**Hand-over note: visit to a distributor of classroom teaching aids**

They want a palm-sized toy robot car that teaches children from six years up to program. The child writes a program in the distributor's tablet app (2.4 GHz radio), or lays out command cards. It should look like a low white sports car with working headlights.

- **Volume:** 30,000 a year.
- **Size and mass:** at most 120 x 80 x 50 mm and 150 g.
- **Where it runs:** indoors, on smooth tables and printed maps, among dust and hair. It must turn round inside a 200 mm circle.
- **Existing maps and cards:** black lines 10 mm wide to follow; coloured cards 0.5 mm thick to read and drive over. It should notice a pale wall before it touches it.
- **Motion:** 0.15 to 0.25 m/s. A programmed step of 200 mm should come out within 5 mm.
- **Play time:** one hour on a charge. Their app team reckons with 1.3 W on average.
- **Charging:** the schools keep their micro USB B cables. A plug may need a 35 N push.
- **Rough handling:** a hand leaning on the roof with 100 N, 30 N against the nose, and children who push the car along by hand.
- **Status:** everyone round the table must see whether it is running, charging or full.
- **Safety:** EN 71-1 and EN IEC 62115. No finger in moving parts, and no way to the battery without a tool.
- **Cost:** at most 15 euros ex works, without packaging.

The maker is a mid-sized toy factory with its own toolroom, plastics and metal presses, a paint and print shop and assembly lines. Its usual suppliers cover castings, turned and formed metal parts, rubber, springs, textiles, cut sheet and electronics.

**Design reasoning**

## What the table and the child ask

I size the drive at the 150 g limit, which is 1.47 N. The hard cases come from hands:

- 100 N on the roof. A palm covers most of it, so the load normally acts near the middle. I also look at the rear corner.
- 30 N on the nose and 35 N on the charging socket.
- A child who leans on the car and pushes it, which turns the gears backwards.

## Turning inside 200 mm

| Choice | Option | Result |
|---|---|---|
| Steering | Steered front axle, 60 mm wheelbase, 35° lock | Rear axle turns at 60/tan 35° = 86 mm; the outer nose corner sweeps a 280 mm circle. Too wide |
| | **Two driven wheels and a ball castor** | Turns about the axle's middle; the nose corner is about 86 mm away, so a 172 mm circle |
| Motors | End to end across the car | Can, tags and capacitor reach 19 mm from the centre line, leaving 4 mm for gears that need 9.5 |
| | **Side by side, lengthwise** | Leaves 9.5 mm, at the price of a crown gear |
| Reduction | Bought metal gearmotors | Two would take a large share of 15 euros, and would still need a slipping clutch |
| | **Bare motors, moulded gears** | Moulds pay at 30,000 cars a year |
| Body | Die-cast zinc | About 13,000 mm² of skin, 1 mm thick, weighs 86 g, and it screens the radio |
| | **Moulded plastic** | Light, and open to radio |

The driven wheels stand under the body, 54 mm apart. The four wheels that show are fixed caps in closed rims, so no finger reaches a turning wheel from the side.

## From 10,000 rpm to walking pace

A 24 mm tyre covers 75 mm a turn, so 0.2 m/s needs about 160 rpm. Four stages, 36/10 and three times 36/14, give 61 to 1: 163 rpm and 0.205 m/s.

| At each wheel | Torque |
|---|---|
| Turn on the spot, 150 g | 1.8 mN m |
| Tyre grip, friction 0.7 | 3.4 mN m |
| Motor, rated: 0.22 x 61 x 0.6 | 8 mN m |
| Motor at its current limit: 0.65 x 61 x 0.6 | 24 mN m |

The first line assumes 45% of the weight on the ball and friction of 0.2 there: 0.13 N x 62.5/54 = 0.15 N at each tyre, on a 12 mm radius.

All gear axes lie 12 mm above the table, in the plane where gearcase and lid meet. Each shaft drops into half seats, and the lid closes them. The case keeps most hair off the gears.

A magnet ring with 12 poles sits on the crown gear, and a Hall latch on the main board reads it through the lid. That makes 12 x 17 = 204 counts a wheel turn, or 0.37 mm each.

## When a child pushes the car

With a hand leaning on the roof, each wheel carries about 26 N. Its tyre can then force 26 x 0.7 x 12 = 218 mN m back into the gears. I estimate that the last teeth yield at 73.

So each wheel hub turns free on its axle and is driven by three spring fingers in a notched wheel. They should slip at 28 to 49 mN m, depending on friction. That is above the motor's 24 and below the teeth's 73.

## Reading lines, cards and walls

Two line sensors sit 9.7 mm each side of the centre and straddle the 10 mm line. The colour sensor looks down 9.2 mm ahead of the ball, so it is over a card before the ball meets it. Black tunnels shade all three and end 2 mm above the table, clear of a 0.5 mm card. The same moulding forms the ball's socket.

An infrared pair looks forward through the headlight band, each eye in its own black tube.

## A shell that drops on from above

The shell is one piece. Side slides in its mould form the rims and hollowed doors; separate side panels would add seams and gluing. The charging socket stands upright under the rear deck, so its opening needs no slide.

The switch lever sticks out through the nose, and a shell lowered from above would foul it. A separate nose panel therefore goes on the chassis first, and the switch board slides forward into it.

Light on the roof can be seen from every seat. Blue LEDs shine through a diffusing guide and three ring-shaped slots in a black mask, under a smoked canopy. The rings turn red while charging and green when full.

## What each piece is made of

| Pieces | Material | Process, and what it asks |
|---|---|---|
| Chassis, shell, nose panel | White ABS | Injection moulded; 1.6 mm shell wall, draft, rims cored from below |
| Ring mask, wheel caps, infrared hood | Black ABS | Injection moulded |
| Canopy, light guide, headlight band | PC | Injection moulded; tougher than acrylic in a fall |
| Gearcase and lid, motor pinions, idlers, hubs, sensor shroud | Acetal | Injection moulded; slides well and springs back |
| Crown gears, output gears, clutch wheels | PA6 | Injection moulded; runs against acetal |
| Axles | Steel C10C, nickel plated | Cold headed: 60,000 a year, without turning waste |
| Tyres | Silicone | Compression moulded |
| Cell pad | Foam tape | Die cut |
| Five boards | FR4, 1 mm | Etched and populated |

Bought: motors, 1.5 mm gear pins, 8 mm steel ball, magnet rings, sensors, lamps, switch, socket, connectors, cell and 25 tapping screws of 2 mm.

## Power and wires

One hour at 1.3 W needs 0.35 Ah at 3.7 V. A 0.5 Ah pouch cell, 37 x 25 x 6 mm, fits between castor and gearcase.

Seven plug-in leads meet at the main board. The two motor leads are alike but too short to reach each other's socket; every other lead has its own number of ways. No wire crosses a moving joint. Only the ring lead goes to the shell; it is about 100 mm long, so it can be plugged in with the shell lying beside the car.

## Building and opening it

1. Ball, sensor shroud and floor board go into the chassis, then the cell.
2. The drive is built and greased as a unit and screwed down.
3. Nose panel, nose board, main board and port board follow.
4. Mask, canopy, guide and ring board are joined and screwed into the shell.
5. The ring lead and then the cell are plugged in, and four screws from below close the car.

Those four screws are also the way in for service.

## Check against the brief

| Target | Verdict |
|---|---|
| 120 x 80 x 50 mm | Met: 106 x 72 x 45, over the wheel caps |
| 150 g | Met by estimate: 120 g |
| 30,000 a year | Met: every process suits it |
| 200 mm circle | Met: 172 mm |
| 0.15 to 0.25 m/s | Met: 0.205 at the motor's 10,000 rpm |
| 200 mm step within 5 mm | To be tested; counts are 0.37 mm, tyre size and slip decide |
| Lines and cards | To be tested; spacing and clearance fit |
| Tablet app, 2.4 GHz | To be tested: the ESP32-S3 has the radio; its range and their app are open |
| White car, headlights | Met as drawn: white shell, two white 5 mm LEDs |
| Pale wall | To be tested; the reflected signal is faint and must be worked out |
| One hour | Met by calculation: 1.85 Wh / 1.3 W = 1.4 h |
| Micro USB, 35 N | To be tested: the board bears it (35 x 16.4/4 over 2.1 mm³ = 68 MPa, of FR4's 300 or more), the socket's solder joints are open. The push lies 14 mm behind the axle, so the car rocks back onto its tail |
| Roof, 100 N | To be tested with a thicker axle, see below |
| Nose, 30 N | To be tested: panel rib about 30 MPa, one buttress alone about 20, of ABS's 40 or so, but only a few tenths of a millimetre lie between panel and switch; how far the panel gives has to be calculated |
| Pushed by hand | To be tested; the clutch depends on friction |
| Status seen all round | To be tested: the rings face every seat, but their brightness decides. The guide, drawn in blue, must be colourless to pass red and green |
| EN 71-1, EN IEC 62115 | To be tested; battery behind screws, wheels shielded from the side but open from below. So the controller is to stop both motors (not in the model yet) once the line and colour sensors have all lost the table for 0.1 s; driving across a black line takes 10 mm / 0.15 m/s = 0.07 s at most. It has to be tried whether a hand under the car fools them, and a black table may stop the car too. When only the tail is lifted, the sensors, beside and ahead of the ball, still see the table and the wheels run on, with up to 24/12 = 2 N at the tyre. A finger can reach them there, so "no finger in moving parts" is not met in that case and stays open: an accelerometer must be added to stop them |
| 15 euros | Not costed; that must come before release. Moulded gears, headed axles and the one-piece shell serve it |

**Weak spots that stay open**

- A hand in the middle of the roof bends the axle's 2 mm neck to about 130 MPa. At the rear corner one wheel takes 86 N and the neck sees about 420, near the yield of cold-worked steel. The neck must grow to 2.5 mm, with its gear, bearings and clutch wheel: 420/1.25³ = 215.
- A load on the roof above its front screws goes almost wholly to the ball, whose socket hangs on two screws, at about 50 N each; their hold in the ABS posts is still to be calculated.
- The crown gear's mesh depends on its end position; it works over 0.27 mm and runs at 0.15, so the tolerances must be shown to fit the 0.12 left.
- On each side the two idlers run acetal on acetal, and rely on grease. If they wear, the rear one must swap materials with the output gear.
- The ball slides in its socket and will collect dust, and hair can wind round the axles. Turning fails above a ball friction of 0.2 x 3.4/1.8 = 0.38; a run in dust and hair must show whether the socket has to open for cleaning.

design.py (build123d, millimetres) builds the pieces and their assembly, and ends with product, the parts list, where each made piece names the folder of its shop programs. Its other words: bodies: what moves as one, the first standing still; joins: how the copies of a body hold; joints: a tree, each at 0 in the pose drawn; stops: copies that meet at the end of a range; couples: gears, screws, belts and cables; rolls: how it runs on the floor; cables: drawn only; order: each copy with the way it comes from, and how far; show: about six seconds of the product at work; slack: loose by nature, but captive; along: threaded on before the wire is fixed; yearly: how many are made in a year; spec: the ratings, loads, sizes and flows of such a product; drives: what moves each axis; tolerances: datums, sizes and fits that matter, by piece. Part 1 of 2:

FILE: design.py
"""Palm-sized coding car: two hidden drive wheels and a ball castor under a moulded sports-car shell. The nose points to -y; +x is the car's left."""

import math
from functools import cache

from build123d import *


DRAFT = 1
LEAN = math.tan(math.radians(DRAFT))
SIDES = (1, -1)
LOW = (Align.CENTER, Align.CENTER, Align.MIN)
HIGH = (Align.CENTER, Align.CENTER, Align.MAX)

# Skin. Upright ribs fan out from the spine, from the nose round the left side to the tail: (y on the spine, heading from the nose).
RIBS = [(-20, 0), (-20, 15), (-20, 30), (-20, 42), (-20, 52), (-20, 63), (-20, 75), (-19, 86), (-13, 90), (-4, 90), (5, 90), (14, 90), (19, 96),
        (20, 108), (20, 122), (20, 138), (20, 158), (20, 180)]
# The control polygon of each rib, from the sill to the roof: (distance from the spine, z). The last three ribs are the tail
SKIN = [
    [(34, 0), (33.5, 11), (32, 20), (29.5, 28.5), (26.5, 35), (20.5, 37.5), (13, 40.5)],
    [(35, 0), (34.5, 11), (33.5, 20), (30, 28), (27, 35), (21, 38), (13, 40.5)],
    [(38, 0), (37.5, 11), (36.5, 19.5), (32, 27.5), (28, 35), (21.5, 38.5), (13, 41)],
    [(41.5, 0), (40.5, 10.5), (40, 19.5), (35.5, 27), (29.5, 34.5), (22, 39), (13, 41.5)],
    [(42, 0), (41.5, 10), (41, 20), (38, 27.5), (31, 34), (22.5, 39.5), (13, 42)],
    [(39, 0), (38.5, 10), (38, 20), (37.5, 28.5), (31.5, 34), (23, 39.5), (13.5, 43)],
    [(35.5, 0), (35, 10), (34.5, 19.5), (34, 28.5), (31, 35), (23.5, 40), (14.5, 44.5)],
    [(33, 0), (32.5, 10), (32, 19), (31.5, 28), (29.5, 36), (24, 40), (15.5, 44)],
    [(31.5, 0), (31, 10), (30.5, 18.5), (30, 27.5), (28.5, 36), (24.5, 38), (15.5, 41)],
    [(32, 0), (31.5, 10), (31, 18), (30.5, 27), (29, 35), (24.5, 36), (15.5, 37.5)],
    [(33, 0), (32.5, 9.5), (31.5, 17.5), (31, 26.5), (29.5, 34), (24.5, 35), (15.5, 36)],
    [(33.5, 0), (32.5, 9.5), (31.5, 17.5), (31, 26), (29.5, 33.5), (25, 34.5), (16, 36)],
    [(34, 0), (33, 10), (32.5, 18), (32, 26), (30.5, 33.5), (26, 35), (16.5, 36.5)],
    [(36.5, 0), (36, 11), (35.5, 19.5), (34, 26.5), (32, 34.5), (27.5, 35.5), (16.5, 36.5)],
    [(40.5, 0), (40, 12), (39.5, 20.5), (36, 27), (32, 35), (29, 35.5), (16.5, 36)],
    [(40.5, 0), (40, 11.5), (39.5, 20), (35, 26), (30.5, 33), (28.5, 34), (16.5, 35)],
    [(37, 0), (36.5, 10.5), (35.5, 18.5), (33, 25), (30, 31.5), (27, 32.5), (16.5, 34)],
    [(35, 0), (34.5, 10), (33.5, 18), (32, 25), (30.5, 30.5), (26.5, 31.5), (16.5, 33.5)],
]
SKIN_TOP = (5, 46)  # where the ribs end, inside the canopy's opening
# The belly's distance from the spine on each rib, at the heights BELLY_Z
BELLY = [(21.5, 24.5, 30, 34), (22, 25, 31.5, 35), (24.5, 27.5, 35.5, 38), (28.5, 34.5, 40, 41), (32, 41, 42, 42.5), (32.5, 39.5, 40, 40.5),
         (30, 35, 36, 36.5), (28, 32, 32.5, 33), (27, 31, 31.5, 32), (27, 31.5, 32, 32.5), (27.5, 32.5, 33, 33.5), (28.5, 32.5, 33, 33.5),
         (29.5, 33, 33.5, 34.5), (31.5, 36.5, 37, 37.5), (32, 39.5, 40.5, 41), (28, 37, 40, 40.5), (21.5, 31.5, 35.5, 36), (18.5, 28.5, 33.5, 34)]
BELLY_Z = (0, 3, 8, 18)
WALL = 1.6
PANEL_STEP = 0.5  # bonnet, doors and deck lie this far under the wings
SCOOP_DEPTH = 2.4
SCOOP_FRONT, SCOOP_REAR = (-15, 4), (19, 12)  # y over which the door's scoop deepens
SCOOP_OUTSIDE, SCOOP_SILL_SLOPE = ((8.5, 14.5), (35, 17)), -0.15  # z over which it deepens from the sill (at y = 0) and from the shoulder; the sill's slope
SCOOP_INSIDE = ((3, 16), (41, 27))
DECK_INSIDE = ((34, 40), (19, 12))  # y and x over which the inside follows the sunk deck, through which the shell is filled

# Outlines, as control polygons. Those of the left half are mirrored.
CANOPY = [(7, -39.5), (10.5, -39.5), (11.5, -36.5), (15.5, -25), (16.5, -20.5), (20, -17.5), (22.5, -10), (24.5, 2), (26, 12), (24, 21),
          (21.5, 28.5), (20, 32), (16.5, 32.5), (7, 35.5)]
CANOPY_Z = 35  # the height at which that outline holds
BAND_PLANE = Plane((0, -44, 31), (1, 0, 0), (0, -1, 1))  # the headlight band is drawn looking down on the nose at 45 degrees
BAND = [(3, -3), (10, -4.5), (17, -7), (21.5, -6), (25, -2), (27, 3), (27.5, 7.5), (26, 10.5), (22, 8.5), (16, 4.5), (9, 1), (3, 0.5)]
BAND_FLANGE, BAND_FLANGE_T = 1.5, 1
OPTIC_AT, OPTIC_TURN, OPTIC_W, OPTIC_DEPTH = (20.4, 0.8), 50, 0.7, 0.35  # two grooves inside each headlight spread its beam
OPTICS = [(6.4, 4), (4.4, 2.4)]  # their half axes
WINDOW_Y, WINDOW_D = -1.7, 3.2  # a polished window in the band's frosted back before each infrared eye
NOSE_PANEL_W = 29.4
DOOR_EYE, DOOR_TILT, DOOR_DISTANCE = (4, 4, 12), 22, 32  # the door's edge flares from this point, through an outline at this tilt and distance
DOOR = [(-23, 22), (-19.5, 19.5), (-6.5, 14.5), (6, 11.5), (16.5, 14), (20.5, 15.5), (21.5, 14.5), (18.5, 11.5), (21, 3.5), (17.5, -2), (17, -12.5),
        (17, -18), (15, -20), (7.5, -18.5), (-7.5, -16.5), (-13.5, -14), (-22, -2), (-22, 8), (-22.5, 16), (-24.5, 21.5)]
BONNET = [(8, -47), (10.6, -38.5), (5, -37)]
DECK = [(17, 29), (19.8, 31.5), (27.5, 38.3), (27.2, 38.7), (19.7, 32.4), (13, 43.5), (9, 56)]  # with the fine crease that runs out over each rear wing
PORT_Y, PORT_W, PORT_L, PORT_Z = 44.7, 8.4, 3.4, 31  # z of the socket's mouth
PORT_FUNNEL_Z, PORT_FUNNEL = 30.5, 33  # the opening flares from this height, by this angle
WITNESS_X, WITNESS_W, WITNESS_DEPTH = 28.6, 0.3, 0.1  # the fine line from each headlight down to the bumper
GATE_W, GATE_T, GATE_Y, GATE_Z = 8, 1.1, 53.2, 16.6  # the shell's gate is trimmed to a flat on the tail's lower edge, at this y and up to this z
SEAM = 0.15
SILL_Z = 5
BUMPER_Y, BUMPER_Z, BUMPER_SLOPE, SILL_CORNER = 45, 11.4, 0.48, 3.6  # the seam between shell and chassis steps up here and rises to each end
NOSE_CREASE_Y, NOSE_CREASE_Z, NOSE_FACE_R, NOSE_FACE_LEAN = -51.3, 22, 125, 6
SWITCH_Z, SWITCH_SLOT, SLOT_CHAMFER = 19.6, (7, 2.4), 0.5
PANEL_RIB_Z, PANEL_RIB_X, PANEL_RIB_Y = 23, 11.6, -45.6  # a rib across the nose panel's back: its height, its ends and its edge

# Wheel rims and their caps: (y, z, the cap's diameter)
FRONT_CAP, REAR_CAP = (-30.3, 14.5, 20.6), (30.4, 13.5, 18.6)
RIM_X, RIM_W, RIM_EDGE = 34.6, 2.3, 0.7
RIM_FLARE = [(RIM_X, 0, 0), (31.5, 2.1, 1.7), (26, 3.7, 2.7)]  # each rim blends into the wing through these circles: x, how much larger, how much higher
FAIRING = [(34.3, -0.2, -0.1, 0, 0), (30, 4.2, 9, 2.4, 5)]  # and into the sill through these ellipses: x, how much wider, taller, further inward and lower
# The arches of the niche behind the front and the rear rim: x, y, half width, and the z from which each springs
RIM_CORES, RIM_CORE_END = [[(32.6, -30.2, 10.4, 16.8), (30.2, -29, 14.9, 14)], [(32.6, 30.5, 9.4, 15.6), (30.2, 31.3, 11.6, 15.2)]], 28
CAP_SEAT, CAP_EDGE, CAP_CROWN = 0.8, 0.9, 1.4
CAP_SLOTS, CAP_SLOT_W, CAP_SLOT_R = 6, 1.3, 4.2
CAP_PEG_D, CAP_PEG_L, CAP_PEG_CORE, GLUE_GAP = 3, 2, 1.2, 0.2

# Canopy: heights of its control net at DOME_X (mirrored) and DOME_Y
DOME_X, DOME_Y = (0, 7, 13.5, 19.5, 27), (-42, -35, -24, -11, 3, 17, 24, 32, 39)
DOME = [(36, 36, 35.5, 33.5, 30), (40.5, 40.5, 38.5, 36.5, 32), (44, 44, 43.5, 41.5, 33), (45.5, 45.5, 45.5, 42, 32), (45.5, 45.5, 45, 40.5, 32.5),
        (43.5, 43.5, 43, 40, 33.5), (40.5, 40.5, 40.5, 39, 32), (37.5, 37.5, 37, 36.5, 32.5), (34, 34, 32, 30.5, 30)]
CANOPY_T, CANOPY_RIM = 1.3, 1  # the black rim of the mask runs round the smoked canopy
LINER_T, ADHESIVE = 1.2, 0.05
EMBLEM_Y, EMBLEM_D, EMBLEM_W, EMBLEM_H = -27.2, 9.2, 0.8, 0.25
RING_Y, RING_W, RING_BREAK = 0.5, 1.8, 2.8
RINGS = [(24.8, 35.4, 10.8), (16, 25, 7.2), (8.4, 14, 3.8)]  # width, length and corner radius of each light ring's middle line
EARS, EAR_Z, EAR_T, EAR_W = [(18.5, -31), (22.5, 34)], 28.3, 2.2, 5.6  # the mask hangs from four bosses
EAR_FLOORS, EAR_ROOTS, EAR_CUP = (37.5, 33.7), (1.5, -3), 2.5
BULKHEADS = (-31.6, 28)  # across the mask, from ear to ear
GUIDE_POSTS, GUIDE_FLOORS = [(0, -21.5), (0, RING_Y)], (41.3, 42.6)
GUIDE_Z, GUIDE_SPACE, GUIDE_GAP = 38.4, 3, 0.3  # top of the light guide's plate, the room for the LEDs under it and the gap over its ribs

SCREW_D, PILOT_D, PILOT_L, CLEAR_D, BOSS_D, HEAD_BORE = 2, 1.6, 5.4, 2.3, 4.2, 4.4
SHORT_L, MIDDLE_L, LONG_L = 5, 7, 10
TOWERS = [(25, -22, 28), (18.4, 42.5, 23)]  # where the shell's bosses stand on the chassis
TOWER_D, TOWER_WEB, TOWER_CUP = 6.8, 1.5, 1
FLOOR_Z, FLOOR_T, BELLY_T = 2, 2, 1.5
DECK_Z = FLOOR_Z + FLOOR_T
RIB_T = 1.2
BUTTRESS_X, BUTTRESS_T, BUTTRESS_Z, BUTTRESS_Y, BUTTRESS_LEAN = 12.8, 1.3, 22.4, (-48.5, -43.4), 7.5  # two back the nose panel; y at their top
FRAME_X, FRAME_Z = 23.5, 12  # the ribs from the front towers to the bumper
GIRDER_X, GIRDER_END_Y, GIRDER_Z = 25.4, 17.5, 13  # and those that run back from them, beside the gearcase
GRILLE_AT, GRILLE_SLOT, GRILLE_PITCH, GRILLE_SLOTS = (-22.9, -11.6), (3.8, 1.4), 2.5, 5  # in the floor under the buzzer
CELL_WALL_Z = 12.5  # a closed wall, higher than the cell, parts it from the grille

# Drive
AXLE_Y, AXLE_Z, TRACK = 30.5, 12, 54
TYRE_D, TYRE_W, HUB_D, HUB_W, TYRE_LIP, TYRE_STRETCH = 24, 5, 19.6, 3, 1, 0.6
MODULE, PRESSURE_ANGLE, BACKLASH, TIP_CLEARANCE = 0.3, 20, 0.05, 0.25
MOTOR_TEETH, PINION_TEETH, WHEEL_TEETH = 10, 14, 36
# Profile shift and addendum, in modules. The spur teeth are long, so that they stay in mesh with their centres 0.2 too far apart
TOOTH_FORMS = {MOTOR_TEETH: (0.4, 0.95), PINION_TEETH: (0.25, 1.1), WHEEL_TEETH: (-0.25, 1.1)}
CENTRES = MODULE * (PINION_TEETH + WHEEL_TEETH) / 2
THIRD_Y, SECOND_Y, CROWN_Y = (AXLE_Y - k * CENTRES for k in (1, 2, 3))
RATIO = WHEEL_TEETH / MOTOR_TEETH * (WHEEL_TEETH / PINION_TEETH) ** 3  # 61 to 1
MOTOR_X, MOTOR_Y, MOTOR_D, MOTOR_FLATS, MOTOR_L = 7.5, 16.5, 12, 10, 15  # N20 size; MOTOR_Y is its front face
MOTOR_BOSS_D, MOTOR_SHAFT_D, MOTOR_SHAFT_L, MOTOR_TAGS = 4, 1, 4, 3.5
MOTOR_RPM, MOTOR_RATED, MOTOR_PEAK, GEAR_EFFICIENCY = 10000, 0.00022, 0.00065, 0.6  # N m; the peak is at the bridge's limit of 0.29 A
MOTOR_PINION_L, PINION_CAP = 2.6, 0.8  # the shaft stops on the pinion's closed end
MOTOR_KNURL_D, PINION_BAND = 1.06, 0.03  # over the crests of the shaft's knurled end; the tolerance of the pinion's bore, each way
PIN_D, RUNNING_PLAY = 1.5, 0.15
PIN_BORE = PIN_D + RUNNING_PLAY
PRESS, PRESS_BAND = 0.02, 0.04  # a pressed bore is smaller than its shaft by this share; the moulded half's tolerance, each way
FLOAT = 0.2  # end float of a gear, each way
# The teeth push the crown gear outward onto its seat. It runs there 0.15 out of tight mesh, and its teeth still overlap at 0.27
CROWN_BACK, CROWN_THRUST = 0.1, 0.05  # as drawn: from tight mesh, and from the seat
GEAR_W, IDLER_L = 1.5, 4.6
SECOND_X, THIRD_X, OUTPUT_X, OUTPUT_W = 14.1, 16.3, 18.6, 2.1  # inner ends of the gears
OUTPUT_HUB_D, THRUST_D = 4.2, 3
WELL_R, WELL_D, WELL_DEPTH = 3.8, 1.6, 0.35  # each spur wheel's gate is sunk in a well in its web, clear of all that runs
CROWN_X, CROWN_END_X, CROWN_WEB, CROWN_RIM, CROWN_HUB_D = 1.9, 16.2, 1.2, 0.9, 5
DISC_X, DISC_T, DISC_D, DISC_BORE, DISC_POLES = 2.9, 2, 12, 4, 12  # the encoder's magnet ring
LONG_PIN, SHORT_PIN = 18, 8
PINS = [(0.1, CROWN_Y, LONG_PIN), (12.95, SECOND_Y, SHORT_PIN), (14.25, THIRD_Y, SHORT_PIN)]  # inner end, y, length
SEAT_PLAY, SEAT_END, LEAD_IN = 0.04, 0.25, 0.25  # in the gearcase: round pins and motors, at each end of a pin, and the chamfer on each seat
SHAFT_X, SHAFT_D, BEARING_D, JOURNAL_D, SHAFT_CHAMFER = 14, 2, 2.5, 3.2, 0.3  # the axle's inner end, and its steps from there
AXLE_HEAD_D, AXLE_HEAD_T = 4.8, 1
HUB_END, HUB_PLAY = 2.6, 0.1  # the end of the hub's boss, from the wheel's middle, and its play. The journal bears the car; the fingers give by that play with 0.2 N
# Overload clutch: three spring fingers of the hub lie in the notches of a wheel on the axle. Each gives 1.8 N as it lifts out, at 1.15% of strain,
# so the hub slips at 28 to 49 N mm: over the motor's 24, and under the 73 at which the last gear's teeth yield
CLUTCH_R, CLUTCH_W, CLUTCH_BOSS_D, CLUTCH_NOTCHES, CLUTCH_FLANK = 3.8, 2.8, 4.2, 12, 50
FINGERS, FINGER_T, FINGER_GAP, FINGER_LIFT, FINGER_PRELOAD, FINGER_TIP = 3, 0.9, 0.2, 0.46, 0.07, 0.2
CLUTCH_LEAD_IN = 0.6  # deeper than the fingers' lift, so the wheel spreads them as it is pressed home, however the hub is turned
CASE_X, CASE_Y0, CASE_Y1, CASE_TOP = 23.4, 0, 38, 2 * AXLE_Z - DECK_Z
FRONT_CASE_SCREW, REAR_CASE_SCREW, CASE_POST_Z = (19.6, 3.8), (14.7, 34.4), 10  # a rear screw stands beside each axle's bearings
CASE_SCREW_Z, CASE_BOSS_D = 15, 6.6
LID_SCREW, LID_SCREW_Z = (0, 25.2), 17
CASE_PEG, CASE_PEG_D = (20.6, 11.6), 1.6
BALL_D, BALL_PLAY, BALL_LIP_D = 8, 0.2, 7.2  # the castor: its socket is part of the sensor shroud, and a lip in the floor keeps it in

# Slide switch, to its data sheet
SLIDE_SWITCH_L = 8.6  # body length along the travel
SLIDE_SWITCH_W = 4.4  # body width
SLIDE_SWITCH_H = 4.5  # body height, along the lever
SLIDE_SWITCH_TURN = 90  # 0: lever up from the board, 90: lever level with the board
SLIDE_SWITCH_MID = 2.2  # height of the body's middle above the board
SLIDE_SWITCH_LEVER = 4  # how far the lever stands out
SLIDE_SWITCH_LEVER_X = 2  # lever size along the travel
SLIDE_SWITCH_LEVER_Y = 1.5  # lever size across
SLIDE_SWITCH_TRAVEL = 2  # travel from one position to the next
SLIDE_SWITCH_WAYS = 2  # positions
SLIDE_SWITCH_PINS = [[-2, 0], [0, 0], [2, 0]]  # pins' places on the board, x and y
SLIDE_SWITCH_PEGS = [-4.1, 4.1]  # x of the frame's solder legs, if it has them
SLIDE_SWITCH_PIN = 0.6  # pin width

# Boards and cell
BOARD_T = 1
MAIN_Z, MAIN_FRONT_POST, MAIN_REAR_POST = 21, (22.3, -2.3), (20.6, 19.5)
MAIN_BOARD = [(13, -33), (13, -17), (23.3, -17), (23.3, -7), (25.5, -7), (25.5, 6), (23.3, 8), (23.3, 29)]
NOSE_Z, NOSE_POST = SWITCH_Z - SLIDE_SWITCH_MID - BOARD_T, (8.6, -43.3)
NOTCH_W, NOTCH_Y = 2.2, -42.2  # round each buttress
NOSE_BOARD = [(BUTTRESS_X - NOTCH_W / 2, -49.2), (BUTTRESS_X - NOTCH_W / 2, NOTCH_Y), (BUTTRESS_X + NOTCH_W / 2, NOTCH_Y),
              (BUTTRESS_X + NOTCH_W / 2, -48.1), (23, -45.5), (23, -35.4)]
SWITCH_Y = -46.8
HEADLIGHT_AT, IR_AT, IR_Z, LED_PITCH = (19.2, -42), (13.3, -37.4), 29, 2.54
EYE_D, EYE_FLANGE = 3, 2.2  # the flange's face lies so far ahead of the legs
HOOD_D, HOOD_GAP, HOOD_BRIDGE_Z = 5.2, 0.2, (22.4, 24.6)
SENSOR_Y, SENSOR_Z, SENSOR_POST_X, LINE_X = -32, 10, 16.7, 9.7  # the castor's ball lies between the line sensors
COLOUR_Y = -41.2  # the colour sensor looks down ahead of the ball, so that it is over a card before the ball meets it
SENSOR_BOARD = [(5.6, COLOUR_Y - 4), (5.6, SENSOR_Y - 6.6), (19.9, SENSOR_Y - 6.6), (19.9, SENSOR_Y + 4.8)]
LINE_SENSOR, LINE_PINS = (4.9, 6.4, 6.5), [(x, y) for y in (-1.4, 1.4) for x in (-1.27, 1.27)]
SHROUD_T, SHROUD_EAR_T, SHROUD_POCKET = 1.2, 1.6, 3
TUNNELS = [(LINE_X, SENSOR_Y, 5.6, 7), (-LINE_X, SENSOR_Y, 5.6, 7), (0, COLOUR_Y, 7.6, 4.6)]  # x, y, and width and length inside
RING_BOARD_Z = GUIDE_Z - LINER_T - GUIDE_SPACE - BOARD_T
RING_BOARD = [(4, -25), (13, -14), (13, 18)]
USB_H = 5.2
PORT_BOARD_Z, PORT_POST_X = PORT_Z - USB_H - BOARD_T, 8.2
PORT_BOARD = [(11.4, 34.8), (11.4, 46.4), (9.4, 47.8)]
USB_LEGS = [(-2.8, 1.075, 1.2), (2.8, 1.075, 1.2), (0, -1.075, 1.6)]  # x, y and length of the slots for the socket's shell
HALL, HALL_X, HALL_POCKET = (2.9, 1.3, 1.1), DISC_X + DISC_T / 2, (4.2, 3.8, 0.4)  # Hall latch in SOT-23, and its pocket in the gearcase's lid
CELL_Y, CELL_L, CELL_W, CELL_T, CELL_END = -13.6, 37, 25, 6, 4
PAD_L, PAD_W, PAD_T, PAD_CORNER = 28, 20, 1, 2
SOCKET_H, SOCKET_FRONT, SOCKET_BACK, PLUG_IN, PLUG_OUT = 2.9, 2.6, 1.7, 3, 2  # JST SH, 1 mm pitch, side entry
# Sockets: board, ways, x, y, the way the mouth faces (0 forward, 90 left), on top of the board.
# Each lead has a plug size of its own and is wired pin 1 to pin 1; the motors' two leads are alike, and too short to reach each other's socket
SOCKETS = {
    "cell": ("main", 3, 13.5, -6.9, 90, True),
    "nose": ("main", 6, 17, -13.6, 0, True),
    "floor": ("main", 7, -17, -13.6, 0, True),
    "left motor": ("main", 2, MOTOR_X, 25.6, 180, True),
    "right motor": ("main", 2, -MOTOR_X, 25.6, 180, True),
    "port": ("main", 4, 15, 25.6, 180, True),
    "rings": ("main", 5, -14.6, -3, 180, True),
    "nose board": ("nose", 6, 0, -38.8, 180, True),
    "floor board": ("floor", 7, 0, SENSOR_Y + 1, 180, True),
    "ring board": ("ring", 5, -7, -8, 180, False),
    "port board": ("port", 4, 0, 38.8, 90, False),
}
BOARD_Z = {"main": MAIN_Z, "nose": NOSE_Z, "floor": SENSOR_Z, "ring": RING_BOARD_Z, "port": PORT_BOARD_Z}


def both(points):
    """Points of the left side, with their twins on the right."""
    return [(side * p[0], *p[1:]) for p in points for side in SIDES]


def mirrored(half):
    """A whole outline from its left half."""
    return half + [(-x, y) for x, y in reversed(half)]


def spline(points, steps, closed=False):
    """Points at even steps along the cubic B-spline of a control polygon."""
    spans = len(points) if closed else len(points) - 3
    points = [points[-1], *points, *points[:2]] if closed else points
    knots = list(range(-3, spans + 4)) if closed else [0] * 3 + list(range(spans + 1)) + [spans] * 3
    curve = []
    for step in range(spans * steps + (not closed)):
        t, k = step / steps, min(step // steps, spans - 1)
        d = points[k:k + 4]
        for r in (1, 2, 3):
            d = [d[i] + (d[i + 1] - d[i]) * ((t - knots[k + i + r]) / (knots[k + i + 4] - knots[k + i + r])) for i in range(4 - r)]
        curve.append(d[0])
    return curve


def surface(net, across, up, depth, closed=False):
    """Rows of points that lie depth(point) under the smooth surface of a control net."""
    rows = [spline(list(row), across, closed) for row in zip(*(spline(rib, up) for rib in net))]
    near = lambda k, count, ring=False: ((k - 1) % count, (k + 1) % count) if ring else (max(k - 1, 0), min(k + 1, count - 1))
    sunk = []
    for i, row in enumerate(rows):
        below, above = near(i, len(rows))
        sunk.append([])
        for j, point in enumerate(row):
            before, after = near(j, len(row), closed)
            sunk[i].append(point - (row[after] - row[before]).cross(rows[above][j] - rows[below][j]).normalized() * depth(point))
    return sunk


def hull(ribs, depth, up):
    """The solid whose two mirrored sides run through all ribs, flat above and below."""
    half = [[Vector(r * math.sin(math.radians(a)), y - r * math.cos(math.radians(a)), z) for r, z in rib] for (y, a), rib in zip(RIBS, ribs)]
    rings = surface(half + [[Vector(-p.X, p.Y, p.Z) for p in rib] for rib in half[-2:0:-1]], 3, up, depth, closed=True)
    for k, level in ((0, min), (-1, max)):
        z = level(p.Z for p in rings[k])
        rings[k] = [Vector(p.X, p.Y, z) for p in rings[k]]
    left = Face.make_surface_from_array_of_points([ring[:len(ring) // 2 + 1] for ring in rings], 0.02, min_deg=3)
    ends = [Face(Wire([edge, edge.mirror(Plane.YZ)])) for edge in left.edges() if edge.center().X > 1]
    return Solid(Shell([left, left.mirror(Plane.YZ), *ends]))


def ramp(value, start, end):
    t = min(max((value - start) / (end - start), 0), 1)
    return t * t * (3 - 2 * t)


def scoop(p, sill, shoulder):
    """How deep the door is hollowed at a point of the skin."""
    return SCOOP_DEPTH * ramp(p.Y, *SCOOP_FRONT) * ramp(p.Y, *SCOOP_REAR) * ramp(p.Z - SCOOP_SILL_SLOPE * p.Y, *sill) * ramp(p.Z, *shoulder)


@cache
def skin(depth=0, door=None):
    """The car's upper body, or what lies depth under its surface; with door, under that scoop too."""
    return hull([rib + [SKIN_TOP] for rib in SKIN], lambda p: depth + (scoop(p, *door) if door else 0), 5)


@cache
def room(depth=WALL):
    """The inside of the upper body."""
    deck = lambda p: PANEL_STEP * ramp(p.Y, *DECK_INSIDE[0]) * ramp(abs(p.X), *DECK_INSIDE[1])
    return hull([rib + [SKIN_TOP] for rib in SKIN], lambda p: depth + scoop(p, *SCOOP_INSIDE) + deck(p), 5)


@cache
def belly(depth=0):
    return hull([list(zip(rib, BELLY_Z)) for rib in BELLY], lambda p: depth, 10)


@cache
def dome(depth=0):
    """All that lies depth under the canopy's surface."""
    net = [[Vector(math.copysign(DOME_X[abs(k)], k), y, row[abs(k)]) for y, row in zip(DOME_Y, DOME)] for k in range(-4, 5)]
    return Solid.extrude(Face.make_surface_from_array_of_points(surface(net, 4, 4, lambda p: depth), min_deg=3), (0, 0, -25))


def outline(points, grow=0, z=0):
    """The smooth closed curve inside an anticlockwise control polygon, grown outward."""
    corners = [Vector(x, y, z) for x, y in points]
    normals = [(b - a).normalized().cross(Vector(0, 0, 1)) for a, b in zip(corners[-1:] + corners, corners)]
    grown = [p + (m + n) * (grow / (1 + m.dot(n))) for p, m, n in zip(corners, normals, normals[1:] + normals[:1])]
    return Wire([Edge.make_bezier((a + b) / 2, b, (b + c) / 2) for a, b, c in zip(grown[-1:] + grown, grown, grown[1:] + grown[:1])])


def canopy_prism(grow, bottom, lean=LEAN):
    """The canopy's outline, drawn up from bottom with draft."""
    return Solid.make_loft([outline(mirrored(CANOPY), grow + (CANOPY_Z - z) * lean, z) for z in (bottom, 50)], ruled=True)


def band_prism(grow):
    return Solid.extrude(Face(outline(mirrored(BAND), grow, -12)), (0, 0, 40)).moved(BAND_PLANE.location)


def nose_prism(grow):
    """The gap in the shell under the headlight band, which the nose panel fills."""
    with BuildPart() as gap:
        with BuildSketch(BAND_PLANE.offset(-12)):
            Polygon(*mirrored([(NOSE_PANEL_W / 2 + grow + 0.3, -26), (NOSE_PANEL_W / 2 + grow - 0.2, -1.5)]), align=None)
        extrude(amount=40)
    return gap.part


def door_cone(side):
    way = Vector(side * math.cos(math.radians(DOOR_TILT)), 0, math.sin(math.radians(DOOR_TILT)))
    plane = Plane((side * DOOR_EYE[0], *DOOR_EYE[1:]), (0, side, 0), way)
    return Solid.make_loft([outline([(side * u * f, v * f) for u, v in DOOR], z=DOOR_DISTANCE * f).moved(plane.location) for f in (0.5, 1.2)], ruled=True)


def above_seam(drop=0):
    """All that lies above the shell's lower edge, lowered by drop."""
    half = [(BUMPER_Y - SILL_CORNER + drop / 2, SILL_Z - drop), (BUMPER_Y - 0.15 + drop, SILL_Z + SILL_CORNER - drop / 2),
            (BUMPER_Y + drop, BUMPER_Z - drop), (BUMPER_Y + 35, BUMPER_Z + 35 * BUMPER_SLOPE - drop), (BUMPER_Y + 35, 80)]
    with BuildPart() as above:
        with BuildSketch(Plane.YZ):
            Polygon(*mirrored(half), align=None)
        extrude(amount=70, both=True)
    return above.part


def rib(x0, x1, y0, y1, root, tip):
    """A block with draft, which has these sizes at its tip."""
    with BuildPart() as block:
        with BuildSketch(Plane.XY.offset(tip)):
            with Locations(((x0 + x1) / 2, (y0 + y1) / 2)):
                Rectangle(abs(x1 - x0), y1 - y0)
        with BuildSketch(Plane.XY.offset(root)):
            with Locations(((x0 + x1) / 2, (y0 + y1) / 2)):
                Rectangle(abs(x1 - x0) + abs(tip - root) * LEAN * 1.2, y1 - y0 + abs(tip - root) * LEAN * 1.2)
        loft(ruled=True)
    return block.part


def post(x, y, d, root, tip):
    """A round boss or core pin with draft, d across at its tip."""
    return Solid.make_cone(d / 2, d / 2 + abs(tip - root) * LEAN * 0.7, abs(tip - root), Plane((x, y, tip), z_dir=(0, 0, root - tip)))


def pilot(x, y, mouth, floor):
    """The hole for a tapping screw, with its lead-in."""
    with BuildPart() as hole:
        with BuildSketch(Plane.XZ):
            Polygon((0, -0.1), (PILOT_D / 2 + 0.4, -0.1), (PILOT_D / 2, 0.3), (PILOT_D / 2 - abs(floor - mouth) * LEAN * 0.6, abs(floor - mouth)),
                    (0, abs(floor - mouth)), align=None)
        revolve()
    return hole.part.moved(Plane((x, y, mouth), z_dir=(0, 0, floor - mouth)).location)


def flank(x, y, z, side):
    """The plane that looks outward from the car's side."""
    return Plane((side * x, y, z), (0, side, 0), (side, 0, 0))


# The outside


def cap_form(d, lower=0):
    """A wheel cap's domed disc."""
    with BuildPart() as form:
        with BuildSketch(Plane.XZ):
            with BuildLine():
                Polyline((0, CAP_EDGE + CAP_CROWN - lower), (0, 0), (d / 2 + lower, 0), (d / 2 + lower - 0.05, CAP_EDGE - lower))
                TangentArc((0, CAP_EDGE + CAP_CROWN - lower), (d / 2 + lower - 0.05, CAP_EDGE - lower), tangent=(1, 0))
            make_face()
        revolve()
    return form.part


def spokes(d, width):
    with BuildSketch() as star:
        with PolarLocations((CAP_SLOT_R + d) / 2, CAP_SLOTS, 90):
            SlotOverall(d - CAP_SLOT_R - CAP_SLOT_W + width, width)
    return star.sketch


def rim(y, z, d, side):
    with BuildPart() as blend:
        for x, larger, higher in RIM_FLARE:
            with BuildSketch(flank(x, y, z + higher, side)):
                Circle(d / 2 + RIM_W + larger)
        loft()
        fillet(blend.faces().filter_by(GeomType.PLANE).sort_by(SortBy.AREA)[0].edges(), RIM_EDGE)
    return blend.part


def fairing(y, z, d, side):
    """It blends a rim into the sill."""
    with BuildPart() as blend:
        for x, wider, taller, inward, lower in FAIRING:
            with BuildSketch(flank(x, y - math.copysign(inward, y), z - lower, side)):
                Ellipse(d / 2 + RIM_W + wider, d / 2 + RIM_W + taller)
        loft(ruled=True)
    return blend.part


def rim_core(arches, side, grow=0):
    """The niche that hollows a rim from behind. It opens downward, with draft"""
    with BuildPart() as niche:
        for x, y, half, spring in [*arches, (RIM_CORE_END, *arches[-1][1:])]:
            half += grow
            with BuildSketch(flank(x + grow, y, 0, side).rotated((0, -side * DRAFT, 0))):
                with BuildLine():
                    Polyline((half, spring), (half + spring * LEAN, 0), (-half - spring * LEAN, 0), (-half, spring))
                    ThreePointArc((half, spring), (0, spring + half - 0.2), (-half, spring))
                make_face()
        loft(ruled=True)
    return niche.part


def cap_seat(d):
    """The recess for a cap, in which six white spokes stand."""
    with BuildPart() as star:
        extrude(spokes(d, CAP_SLOT_W - 0.2), CAP_EDGE + CAP_CROWN)
        add(cap_form(d + 0.4, 0.15), mode=Mode.INTERSECT)
    with BuildPart() as seat:
        Cone(d / 2 + 0.1, d / 2 + 0.2, 4, align=LOW)
        Cylinder((CAP_PEG_D + GLUE_GAP) / 2, CAP_PEG_L + 1, align=HIGH)
    return seat.part, star.part


# x, y, and the z of each boss's end and of its hole's floor
SHELL_BOSSES = both([
    *[(x, y, z, z + 8) for x, y, z in TOWERS],
    *[(*at, EAR_Z, floor) for at, floor in zip(EARS, EAR_FLOORS)],
])


@cache
def shell_blank():
    """The shell without its opening in the nose."""
    with BuildPart() as panels:
        with BuildSketch(Plane.XY.offset(SILL_Z)):
            Polygon(*mirrored(BONNET), align=None)
            Polygon(*mirrored(DECK), align=None)
        extrude(amount=45)
        add([door_cone(side) for side in SIDES])
        add(skin(PANEL_STEP, SCOOP_OUTSIDE), mode=Mode.SUBTRACT)
    with BuildPart() as hollow:
        add(room())
        add([rim_core(arches, side) for arches in RIM_CORES for side in SIDES])
        add([post(x, y, BOSS_D, 50, end) for x, y, end, _ in SHELL_BOSSES], mode=Mode.SUBTRACT)
    with BuildPart() as witness:
        with Locations(*both([(WITNESS_X, FRONT_CAP[0] - 7, 0)])):
            Box(WITNESS_W, 20, CANOPY_Z, align=(Align.CENTER, Align.MAX, Align.MIN))
        add(skin(WITNESS_DEPTH), mode=Mode.SUBTRACT)
    with BuildPart() as shell:
        add(skin())
        add(witness.part, mode=Mode.SUBTRACT)
        add([fairing(*cap, side) for cap in (FRONT_CAP, REAR_CAP) for side in SIDES])
        add(above_seam(), mode=Mode.INTERSECT)
        add([rim(*cap, side) for cap in (FRONT_CAP, REAR_CAP) for side in SIDES])
        add(panels.part, mode=Mode.SUBTRACT)
        add(rib(-GATE_W / 2 - 0.2, GATE_W / 2 + 0.2, GATE_Y - 1, GATE_Y, BUMPER_Z, GATE_Z) & above_seam())
        add(hollow.part, mode=Mode.SUBTRACT)
        add(canopy_prism(0, EAR_Z), mode=Mode.SUBTRACT)
        for y, z, d in (FRONT_CAP, REAR_CAP):
            seat, star = cap_seat(d)
            with Locations(*[flank(RIM_X - CAP_SEAT, y, z, side) for side in SIDES]):
                add(seat, mode=Mode.SUBTRACT)
                add(star)
        with BuildSketch(Plane.XY.offset(PORT_Z - 3)):  # takes a micro USB B plug
            with Locations((0, PORT_Y)):
                RectangleRounded(PORT_W - 0.4, PORT_L - 0.4, 0.3)
        extrude(amount=6, taper=-4, mode=Mode.SUBTRACT)
        with BuildSketch(Plane.XY.offset(PORT_FUNNEL_Z - 0.3)):
            with Locations((0, PORT_Y)):
                RectangleRounded(PORT_W - 0.4, PORT_L - 0.4, 0.3)
        extrude(amount=3, taper=-PORT_FUNNEL, mode=Mode.SUBTRACT)
        add([pilot(*boss) for boss in SHELL_BOSSES], mode=Mode.SUBTRACT)
    return shell.part


def make_shell():
    with BuildPart() as shell:
        add(shell_blank())
        add(band_prism(0) + nose_prism(0), mode=Mode.SUBTRACT)
    return shell.part


def make_headlight_band():
    """Built with z along BAND_PLANE's normal, the way it leaves its mould and goes into the shell."""
    with BuildPart() as flange:
        add(band_prism(BAND_FLANGE))
        add(nose_prism(0.4), mode=Mode.SUBTRACT)
        add(room(), mode=Mode.INTERSECT)
    with BuildPart() as optics:
        with BuildSketch(BAND_PLANE.offset(-12)):
            with Locations(OPTIC_AT):
                for a, b in OPTICS:
                    Ellipse(a, b, OPTIC_TURN)
                    Ellipse(a - OPTIC_W, b - OPTIC_W, OPTIC_TURN, mode=Mode.SUBTRACT)
            with Locations((IR_AT[0], WINDOW_Y)):
                Circle(WINDOW_D / 2)
        extrude(amount=20)
        mirror(about=Plane.YZ)
        add(room(WALL + BAND_FLANGE_T - OPTIC_DEPTH), mode=Mode.INTERSECT)
    with BuildPart() as band:
        add(skin())
        add(band_prism(-SEAM), mode=Mode.INTERSECT)
        add(flange.part)
        add(room(WALL + BAND_FLANGE_T), mode=Mode.SUBTRACT)
        add(optics.part, mode=Mode.SUBTRACT)
    with BuildPart() as lens:
        add(BAND_PLANE.to_local_coords(band.part))
    return lens.part


def make_cap(d):
    with BuildPart() as cap:
        add(cap_form(d))
        extrude(spokes(d, CAP_SLOT_W), CAP_EDGE + CAP_CROWN, mode=Mode.SUBTRACT)
        Cylinder(CAP_PEG_D / 2, CAP_PEG_L, align=HIGH)
        chamfer(cap.edges().sort_by(Axis.Z)[0], 0.3)
        add(post(0, 0, CAP_PEG_CORE, -CAP_PEG_L - 0.1, 0.5), mode=Mode.SUBTRACT)
    return cap.part


def make_front_cap():
    return make_cap(FRONT_CAP[2])


def make_rear_cap():
    return make_cap(REAR_CAP[2])


def make_canopy():
    with BuildPart() as emblem:
        with BuildSketch(Plane.XY.offset(GUIDE_Z)):
            with Locations((0, EMBLEM_Y)):
                Circle(EMBLEM_D / 2)
                Circle(EMBLEM_D / 2 - EMBLEM_W, mode=Mode.SUBTRACT)
        extrude(amount=10)
        add(dome(-EMBLEM_H), mode=Mode.INTERSECT)
        add(dome(CANOPY_T / 2), mode=Mode.SUBTRACT)
    with BuildPart() as canopy:
        add(dome())
        add(canopy_prism(-SEAM - CANOPY_RIM - 0.2, EAR_Z, -LEAN), mode=Mode.INTERSECT)
        add(dome(CANOPY_T), mode=Mode.SUBTRACT)
        add(emblem.part)
    return canopy.part


def rings(width, z):
    """The three light rings, each broken on the centre line."""
    with BuildSketch(Plane.XY.offset(z)) as pattern:
        with Locations((0, RING_Y)):
            for w, l, r in RINGS:
                RectangleRounded(w + width, l + width, r + width / 2)
                RectangleRounded(w - width, l - width, r - width / 2, mode=Mode.SUBTRACT)
            Rectangle(RING_BREAK + RING_W - width, 50, mode=Mode.SUBTRACT)
    return pattern.sketch


def make_ring_mask():
    """The black carrier of the smoked canopy: it hides the inside and lets light out through its slots."""
    bed, bottom = CANOPY_T + ADHESIVE, EAR_Z - EAR_T
    with BuildPart() as recess:
        add(canopy_prism(-SEAM - CANOPY_RIM - 0.1, EAR_Z, -LEAN))
        add(dome(bed), mode=Mode.SUBTRACT)
    with BuildPart() as inside:
        add(dome(bed + LINER_T))
        add(canopy_prism(-SEAM - LINER_T, bottom - 1), mode=Mode.INTERSECT)
        add([post(x, y, BOSS_D, 50, RING_BOARD_Z + BOARD_T) for x, y in GUIDE_POSTS], mode=Mode.SUBTRACT)
        add([rib(x - 0.45, x + 0.45, y - 3.2, y + 3.2, 50, GUIDE_Z) for x, y in GUIDE_POSTS], mode=Mode.SUBTRACT)  # the light guide stops on these
        add([rib(-30, 30, y - 0.5, y + 0.5, 45, bottom) for y in BULKHEADS], mode=Mode.SUBTRACT)
    with BuildPart() as cups:  # they stiffen the ears and locate the mask on the shell's bosses
        for (x, y), root in zip(EARS, EAR_ROOTS):
            with BuildSketch(Plane.XY.offset(bottom)):
                SlotCenterPoint((0.85 * x, y + root), (x, y), TOWER_D + 0.4)
            extrude(amount=EAR_T + EAR_CUP, taper=DRAFT)
            with BuildSketch(Plane.XY.offset(EAR_Z)):
                SlotCenterPoint((0.85 * x, y + root), (x, y), BOSS_D + 0.2)
            extrude(amount=EAR_CUP + 1, taper=-DRAFT, mode=Mode.SUBTRACT)
            add(post(x, y, CLEAR_D, EAR_Z + 1, bottom - 0.1), mode=Mode.SUBTRACT)
        mirror(about=Plane.YZ)
    with BuildPart() as mask:
        add(dome())
        add(canopy_prism(-SEAM, bottom), mode=Mode.INTERSECT)
        add(cups.part)
        add(inside.part, mode=Mode.SUBTRACT)
        add(recess.part, mode=Mode.SUBTRACT)
        add([pilot(*at, RING_BOARD_Z + BOARD_T, floor) for at, floor in zip(GUIDE_POSTS, GUIDE_FLOORS)], mode=Mode.SUBTRACT)
        extrude(rings(RING_W + 0.3, GUIDE_Z - 2), 12, mode=Mode.SUBTRACT)
    return mask.part


def make_light_guide():
    """A diffusing plate whose ribs carry the light up through the mask's slots"""
    with BuildPart() as guide:
        for foot, top in zip(*(sorted(rings(width, z).faces(), key=lambda f: (f.center().X > 0, f.area))
                               for width, z in ((RING_W + 0.1, GUIDE_Z), (RING_W - 0.1, GUIDE_Z + 8)))):
            loft([foot, top], ruled=True)
        add(dome(CANOPY_T + GUIDE_GAP), mode=Mode.INTERSECT)
        w, l, r = RINGS[0]
        with BuildSketch(Plane.XY.offset(GUIDE_Z)):
            with Locations((0, RING_Y)):
                RectangleRounded(w + 3, l + 3, r + 1.5)
            with Locations((0, GUIDE_POSTS[0][1] + 2)):
                SlotCenterToCenter(4, TOWER_D + 1, rotation=90)
        extrude(amount=-LINER_T)
        add([post(x, y, TOWER_D, GUIDE_Z - LINER_T, RING_BOARD_Z + BOARD_T) for x, y in GUIDE_POSTS])
        add([post(x, y, BOSS_D + 0.25, GUIDE_Z + 0.1, RING_BOARD_Z) for x, y in GUIDE_POSTS], mode=Mode.SUBTRACT)
    return guide.part


# The chassis

CASE_SCREWS = both([FRONT_CASE_SCREW, REAR_CASE_SCREW])
CHASSIS_POSTS = both([(*MAIN_FRONT_POST, MAIN_Z), (*NOSE_POST, NOSE_Z - RIB_T), (SENSOR_POST_X, SENSOR_Y, SENSOR_Z - SHROUD_EAR_T),
                      (PORT_POST_X, PORT_Y, PORT_BOARD_Z)])
CHASSIS_POSTS += [(x, y, CASE_POST_Z) for x, y in CASE_SCREWS]


def before_face(depth):
    """All that lies ahead of the nose's nearly upright face, when that is set back by depth."""
    section = [(NOSE_CREASE_Y + depth - ahead + (z - NOSE_CREASE_Z) * math.tan(math.radians(NOSE_FACE_LEAN)), z)
               for ahead, z in ((0, BUMPER_Z), (0, CANOPY_Z), (9, CANOPY_Z), (9, BUMPER_Z))]
    with BuildPart() as relief:
        with BuildSketch(Plane.YZ):
            Polygon(*section, align=None)
        revolve(axis=Axis((0, NOSE_CREASE_Y + NOSE_FACE_R, 0), (0, 0, 1)), revolution_arc=10)
        mirror(about=Plane.YZ)
    return relief.part


def make_nose_panel():
    """The panel between the two seams of the nose, with the switch's slot."""
    x, y = NOSE_POST
    with BuildPart() as lugs:  # they lie between the nose board and its posts
        for end, draft in ((y + BOSS_D / 2 + 0.3, -0.08), (NOSE_CREASE_Y + 0.4, 0.12)):
            with BuildSketch(Plane.XZ.offset(-end)):
                with Locations((x, NOSE_Z - RIB_T / 2)):
                    Rectangle(EAR_W + draft, RIB_T + draft)
        loft(ruled=True)
        add(post(x, y, CLEAR_D, NOSE_Z - 2, NOSE_Z + 1), mode=Mode.SUBTRACT)
        mirror(about=Plane.YZ)
    with BuildPart() as beam:  # it carries a push on the nose past the switch to the chassis's buttresses
        for end, draft in ((PANEL_RIB_Y, -0.05), (NOSE_CREASE_Y, 0.1)):
            with BuildSketch(Plane.XZ.offset(-end)):
                with Locations((0, PANEL_RIB_Z)):
                    Rectangle(2 * PANEL_RIB_X + draft, RIB_T + draft)
        loft(ruled=True)
        add(room(), mode=Mode.INTERSECT)
        add(before_face(WALL / 2), mode=Mode.SUBTRACT)
    with BuildPart() as panel:
        add(skin())
        add(nose_prism(-2 * SEAM), mode=Mode.INTERSECT)
        add(above_seam(), mode=Mode.INTERSECT)
        add([band_prism(0), before_face(0), room(WALL + 0.2) - before_face(WALL)], mode=Mode.SUBTRACT)
        add([lugs.part, beam.part])
        with BuildSketch(Plane.XZ.offset(-SWITCH_Y + 2.4)):
            with Locations((0, SWITCH_Z)):
                RectangleRounded(SWITCH_SLOT[0] - 0.3, SWITCH_SLOT[1] - 0.3, 0.2)
        extrude(amount=6, taper=-3, mode=Mode.SUBTRACT)
        with BuildSketch(Plane((0, NOSE_CREASE_Y + SLOT_CHAMFER, SWITCH_Z), (1, 0, 0), (0, -1, math.tan(math.radians(NOSE_FACE_LEAN))))):
            RectangleRounded(SWITCH_SLOT[0] - 0.4, SWITCH_SLOT[1] - 0.4, 0.2)
        extrude(amount=2, taper=-45, mode=Mode.SUBTRACT)
    return panel.part


def buttress(side, root):
    """It stands close behind the nose panel, so that no push on the nose reaches the switch"""
    with BuildPart() as block:
        for z in (root, BUTTRESS_Z):
            with BuildSketch(Plane.XY.offset(z)):
                with Locations((side * BUTTRESS_X, sum(BUTTRESS_Y) / 2)):
                    Rectangle(BUTTRESS_T + (BUTTRESS_Z - z) * LEAN * 1.2,
                              BUTTRESS_Y[1] - BUTTRESS_Y[0] + 2 * (BUTTRESS_Z - z) * math.tan(math.radians(BUTTRESS_LEAN)))
        loft(ruled=True)
    return block.part

def make_chassis():
    with BuildPart() as hold:
        add(belly(BELLY_T))
        split(bisect_by=Plane.XY.offset(DECK_Z))
    with BuildPart() as tray:
        add(belly())
        add(above_seam(SEAM), mode=Mode.SUBTRACT)
        add(hold.part, mode=Mode.SUBTRACT)
    with BuildPart() as fittings:
        add([post(x, y, TOWER_D, FLOOR_Z, z + TOWER_CUP) for x, y, z in both(TOWERS)])
        add([post(x, y, BOSS_D, FLOOR_Z, z) for x, y, z in CHASSIS_POSTS])
        add(rib(-CELL_L / 2 - 0.6, -CELL_L / 2 - 1.9, CELL_Y - CELL_W / 2 - 0.7, CASE_Y0 - 0.5, FLOOR_Z, CELL_WALL_Z))
        for y in (CELL_Y - 10, CELL_Y + 3.5):  # the cell's leads pass between these
            add(rib(CELL_L / 2 + 0.6, CELL_L / 2 + 1.6, y, y + 5.5, FLOOR_Z, DECK_Z + 4))
        for side in SIDES:
            add(buttress(side, FLOOR_Z))
            add(rib(side * (SENSOR_POST_X + 1.5), side * FRAME_X, SENSOR_Y - 0.6, SENSOR_Y + 0.6, FLOOR_Z, DECK_Z + 4))  # leads a load on the roof to the castor
            add(rib(side * PORT_POST_X - 0.5, side * PORT_POST_X + 0.5, PORT_Y + 1.5, PORT_Y + 10, FLOOR_Z, FRAME_Z))  # ties the port's post to the tail
            add(rib(side * (FRAME_X - 0.5), side * (FRAME_X + 0.5), NOSE_CREASE_Y, TOWERS[0][1] - 1, FLOOR_Z, FRAME_Z))
            add(rib(side * GIRDER_X, side * (GIRDER_X + RIB_T), TOWERS[0][1] + 1, GIRDER_END_Y, FLOOR_Z, GIRDER_Z))
            add(rib(side * (MAIN_FRONT_POST[0] + 1), side * (GIRDER_X + 0.5), MAIN_FRONT_POST[1] - 1.5, MAIN_FRONT_POST[1] + 1.5, FLOOR_Z, GIRDER_Z - 0.5))
            add(rib(side * 27.6, side * 28.7, -16, 14, FLOOR_Z, SILL_Z + 2.5))  # backs the sill
            add(rib(side * NOSE_POST[0] - 0.5, side * NOSE_POST[0] + 0.5, NOSE_CREASE_Y - 2, NOSE_POST[1], FLOOR_Z, NOSE_Z - 3))  # ties the nose board's post to the bumper
            add(rib(side * MAIN_FRONT_POST[0], side * 28, MAIN_FRONT_POST[1] - 0.5, MAIN_FRONT_POST[1] + 0.5, FLOOR_Z, SILL_Z + 2))
            add(rib(side * (SENSOR_POST_X - 2), side * (CELL_L / 2 + 1), CELL_Y - CELL_W / 2 - 1.5, CELL_Y - CELL_W / 2 - 0.5, FLOOR_Z, DECK_Z + 4))  # the cell's front stop
        add(belly(BELLY_T / 2), mode=Mode.INTERSECT)
        add([post(x, y, BOSS_D, 15, z) for x, y, z in CHASSIS_POSTS if z > 15])
        add([post(x, y, TOWER_D, 15, z + TOWER_CUP) for x, y, z in both(TOWERS)])
        add([buttress(side, 15) for side in SIDES])
    with BuildPart() as chassis:
        add([tray.part, fittings.part])
        split(bisect_by=Plane.XY.offset(FLOOR_Z))
        for x, y, z in both(TOWERS):
            add([post(x, y, HEAD_BORE, 0, z - TOWER_WEB), post(x, y, BOSS_D + 0.2, z + 3, z), post(x, y, CLEAR_D, z + 1, z - 3)], mode=Mode.SUBTRACT)
        for x, y, z in CHASSIS_POSTS:
            tall = z > CASE_POST_Z
            add(pilot(x, y, z, z - PILOT_L if tall else DECK_Z - 0.5), mode=Mode.SUBTRACT)
            if tall:
                add(post(x, y, SCREW_D, 0, z - PILOT_L - RIB_T), mode=Mode.SUBTRACT)  # cored from below
        with BuildSketch(Plane.XZ.offset(-SENSOR_Y)):  # the ball's seat, with the lip that keeps it in
            r = BALL_D / 2 + BALL_PLAY
            Polygon((0, FLOOR_Z), (BALL_LIP_D / 2, FLOOR_Z), (r, FLOOR_Z + 1.1), (r + 0.1, DECK_Z + 0.5), (0, DECK_Z + 0.5), align=None)
        revolve(axis=Axis((0, SENSOR_Y, 0), (0, 0, 1)), mode=Mode.SUBTRACT)
        with BuildSketch():
            for x, y, width, length in TUNNELS:
                with Locations((x, y)):
                    RectangleRounded(width + 2 * SHROUD_T + 0.3, length + 2 * SHROUD_T + 0.3, 0.8)
        extrude(amount=DECK_Z + 4, mode=Mode.SUBTRACT)
        with BuildSketch():
            with Locations(*both([((TRACK - TYRE_W) / 2 + 7.3, AXLE_Y)])):
                RectangleRounded(16, 21, 2.5)  # wheel wells
            with Locations(*both([(RIM_X + 4.5, FRONT_CAP[0])])):
                RectangleRounded(16, 21, 1.5)  # room for the front rims
            with Locations(GRILLE_AT), GridLocations(1, GRILLE_PITCH, 1, GRILLE_SLOTS):
                SlotOverall(*GRILLE_SLOT)
        extrude(amount=SILL_Z + 1, mode=Mode.SUBTRACT)
    return chassis.part


def make_castor_ball():
    """The third point that the car stands on"""
    with BuildPart() as ball:
        Sphere(BALL_D / 2)
    return ball.part


def make_sensor_shroud():
    """Three black tunnels that keep room light off the floor sensors, and between them the socket of the castor's ball"""
    socket_r = (BALL_D + BALL_PLAY) / 2
    centre, half = (0, SENSOR_Y, BALL_D - socket_r), LINE_X - TUNNELS[0][2] / 2 - SHROUD_T
    front, rear = COLOUR_Y + TUNNELS[2][3] / 2 + SHROUD_T, SENSOR_Y + socket_r
    with BuildPart() as pocket:  # it leaves an even wall over the socket
        add(rib(0.1 - half, half - 0.1, front + 0.1, rear - 0.1, SENSOR_Z + 1, SENSOR_Z - SHROUD_POCKET))
        with Locations(centre):
            Sphere(socket_r + SHROUD_T, mode=Mode.SUBTRACT)
    with BuildPart() as shroud:
        for x, y, width, length in TUNNELS:
            with BuildSketch(Plane.XY.offset(SENSOR_Z)):
                with Locations((x, y)):
                    RectangleRounded(width + 2 * SHROUD_T + 0.2, length + 2 * SHROUD_T + 0.2, 0.8)
            extrude(amount=FLOOR_Z - SENSOR_Z, taper=DRAFT)
        add(rib(-half - SHROUD_T, half + SHROUD_T, front - SHROUD_T + 0.2, rear + SHROUD_T, SENSOR_Z, DECK_Z + 0.1))
        with BuildSketch(Plane.XY.offset(SENSOR_Z)):
            with Locations((0, SENSOR_Y)):
                SlotCenterToCenter(2 * SENSOR_POST_X, EAR_W)
            with Locations(*both([(SENSOR_POST_X, SENSOR_Y)])):
                Circle(CLEAR_D / 2, mode=Mode.SUBTRACT)
        extrude(amount=-SHROUD_EAR_T)
        for x, y, width, length in TUNNELS:
            add(rib(x - width / 2, x + width / 2, y - length / 2, y + length / 2, SENSOR_Z + 1, FLOOR_Z - 1), mode=Mode.SUBTRACT)
        add(pocket.part, mode=Mode.SUBTRACT)
        with Locations(centre):
            Sphere(socket_r, mode=Mode.SUBTRACT)
    return shroud.part


def make_infrared_hood():
    """Two black tubes that reach from the infrared eyes to the band, so that each sees only its own window"""
    back, plane = IR_AT[1] - EYE_FLANGE, Plane.XZ.offset(EYE_FLANGE - IR_AT[1])
    foot, eyes = NOSE_Z + BOARD_T, both([(IR_AT[0], IR_Z)])
    with BuildPart() as hood:
        with BuildSketch(plane):
            with Locations(*eyes):
                Circle(HOOD_D / 2)
        extrude(amount=8, taper=0.6)
        add(room(WALL + BAND_FLANGE_T + HOOD_GAP), mode=Mode.INTERSECT)
        with BuildSketch(plane):
            with Locations(*both([(IR_AT[0], (foot + IR_Z) / 2)])):
                Rectangle(EYE_D, IR_Z - foot)
            with Locations((0, sum(HOOD_BRIDGE_Z) / 2)):
                Rectangle(2 * IR_AT[0], HOOD_BRIDGE_Z[1] - HOOD_BRIDGE_Z[0])
        extrude(amount=RIB_T)
        with Locations(*[Plane((x, back, z), z_dir=(0, -1, 0)) for x, z in eyes]):
            bore = (EYE_D + GLUE_GAP / 2) / 2
            Cylinder(bore, 8, align=LOW, mode=Mode.SUBTRACT)
            Cone(bore + 0.3, bore, 0.3, align=LOW, mode=Mode.SUBTRACT)
    return hood.part


# The drive


def tooth_angle(teeth, r):
    """Half the angle that an involute tooth fills at the radius r."""
    involute, pitch = lambda a: math.tan(a) - a, MODULE * teeth / 2
    pressure, shift = math.radians(PRESSURE_ANGLE), TOOTH_FORMS[teeth][0]
    at_pitch = (math.pi / 2 + 2 * shift * math.tan(pressure)) / teeth - BACKLASH / (4 * pitch)
    return at_pitch + involute(pressure) - involute(math.acos(min(pitch * math.cos(pressure) / r, 1)))


def root_and_tip(teeth):
    shift, addendum = TOOTH_FORMS[teeth]
    return MODULE * (teeth / 2 + shift - addendum - TIP_CLEARANCE), MODULE * (teeth / 2 + shift + addendum)


def gear(teeth, z):
    """A pinion's outline has a tooth on +x, a wheel's a gap."""
    phase = 0.5 if teeth == WHEEL_TEETH else 0
    (root, tip), base = root_and_tip(teeth), MODULE * teeth / 2 * math.cos(math.radians(PRESSURE_ANGLE))
    turn = lambda k, r, side: 2 * math.pi * (k + phase) / teeth + side * tooth_angle(teeth, r)
    at = lambda k, r, side: (r * math.cos(turn(k, r, side)), r * math.sin(turn(k, r, side)))
    with BuildSketch(Plane.XY.offset(z)) as profile:
        with BuildLine():
            for k in range(teeth):
                Polyline(at(k - 1, base, 1), at(k - 1, root, 1), at(k, root, -1), at(k, base, -1))
                for side in SIDES:
                    ThreePointArc(*(at(k, r, side) for r in (base, (base + tip) / 2, tip)))
                Line(at(k, tip, -1), at(k, tip, 1))
        make_face()
    return profile.sketch


def gate_well(face, way):
    return post(WELL_R, 0, WELL_D, face + way * 0.1, face - way * WELL_DEPTH)


def make_motor_pinion():
    with BuildPart() as pinion:
        extrude(gear(MOTOR_TEETH, 0), MOTOR_PINION_L + PINION_CAP)
        Cylinder(MOTOR_SHAFT_D * (1 - PRESS) / 2, MOTOR_PINION_L, align=LOW, mode=Mode.SUBTRACT)
        chamfer(pinion.faces().sort_by(Axis.Z)[0].inner_wires()[0].edges(), 0.15)
    return pinion.part


MOTOR_PITCH_R, CROWN_R = MODULE * MOTOR_TEETH / 2, MODULE * WHEEL_TEETH / 2
CROWN_TIP, CROWN_ROOT = MOTOR_PITCH_R - 0.6 * MODULE, root_and_tip(MOTOR_TEETH)[1] + MODULE * TIP_CLEARANCE  # from the motor's axis
CROWN_MESH_Z = MOTOR_X + CROWN_BACK - CROWN_X
CROWN_WEB_Z = CROWN_MESH_Z + CROWN_ROOT


def crown_tooth():
    """A face-gear tooth: at each radius it is the rack that rolls on the motor's pinion there."""
    with BuildPart() as tooth:
        for r in (CROWN_R, CROWN_R + CROWN_RIM - 0.05):
            rolling = r * MOTOR_TEETH / WHEEL_TEETH
            flank_slope = math.tan(math.acos(MOTOR_PITCH_R * math.cos(math.radians(PRESSURE_ANGLE)) / rolling))
            half = lambda h: math.pi * r / WHEEL_TEETH - rolling * tooth_angle(MOTOR_TEETH, rolling) - BACKLASH / 2 + (h - rolling) * flank_slope
            with BuildSketch(Plane.YZ.offset(r)):
                Polygon(*mirrored([(half(h), CROWN_MESH_Z + h) for h in (CROWN_TIP, CROWN_ROOT)]), align=None)
        loft(ruled=True)
    return tooth.part
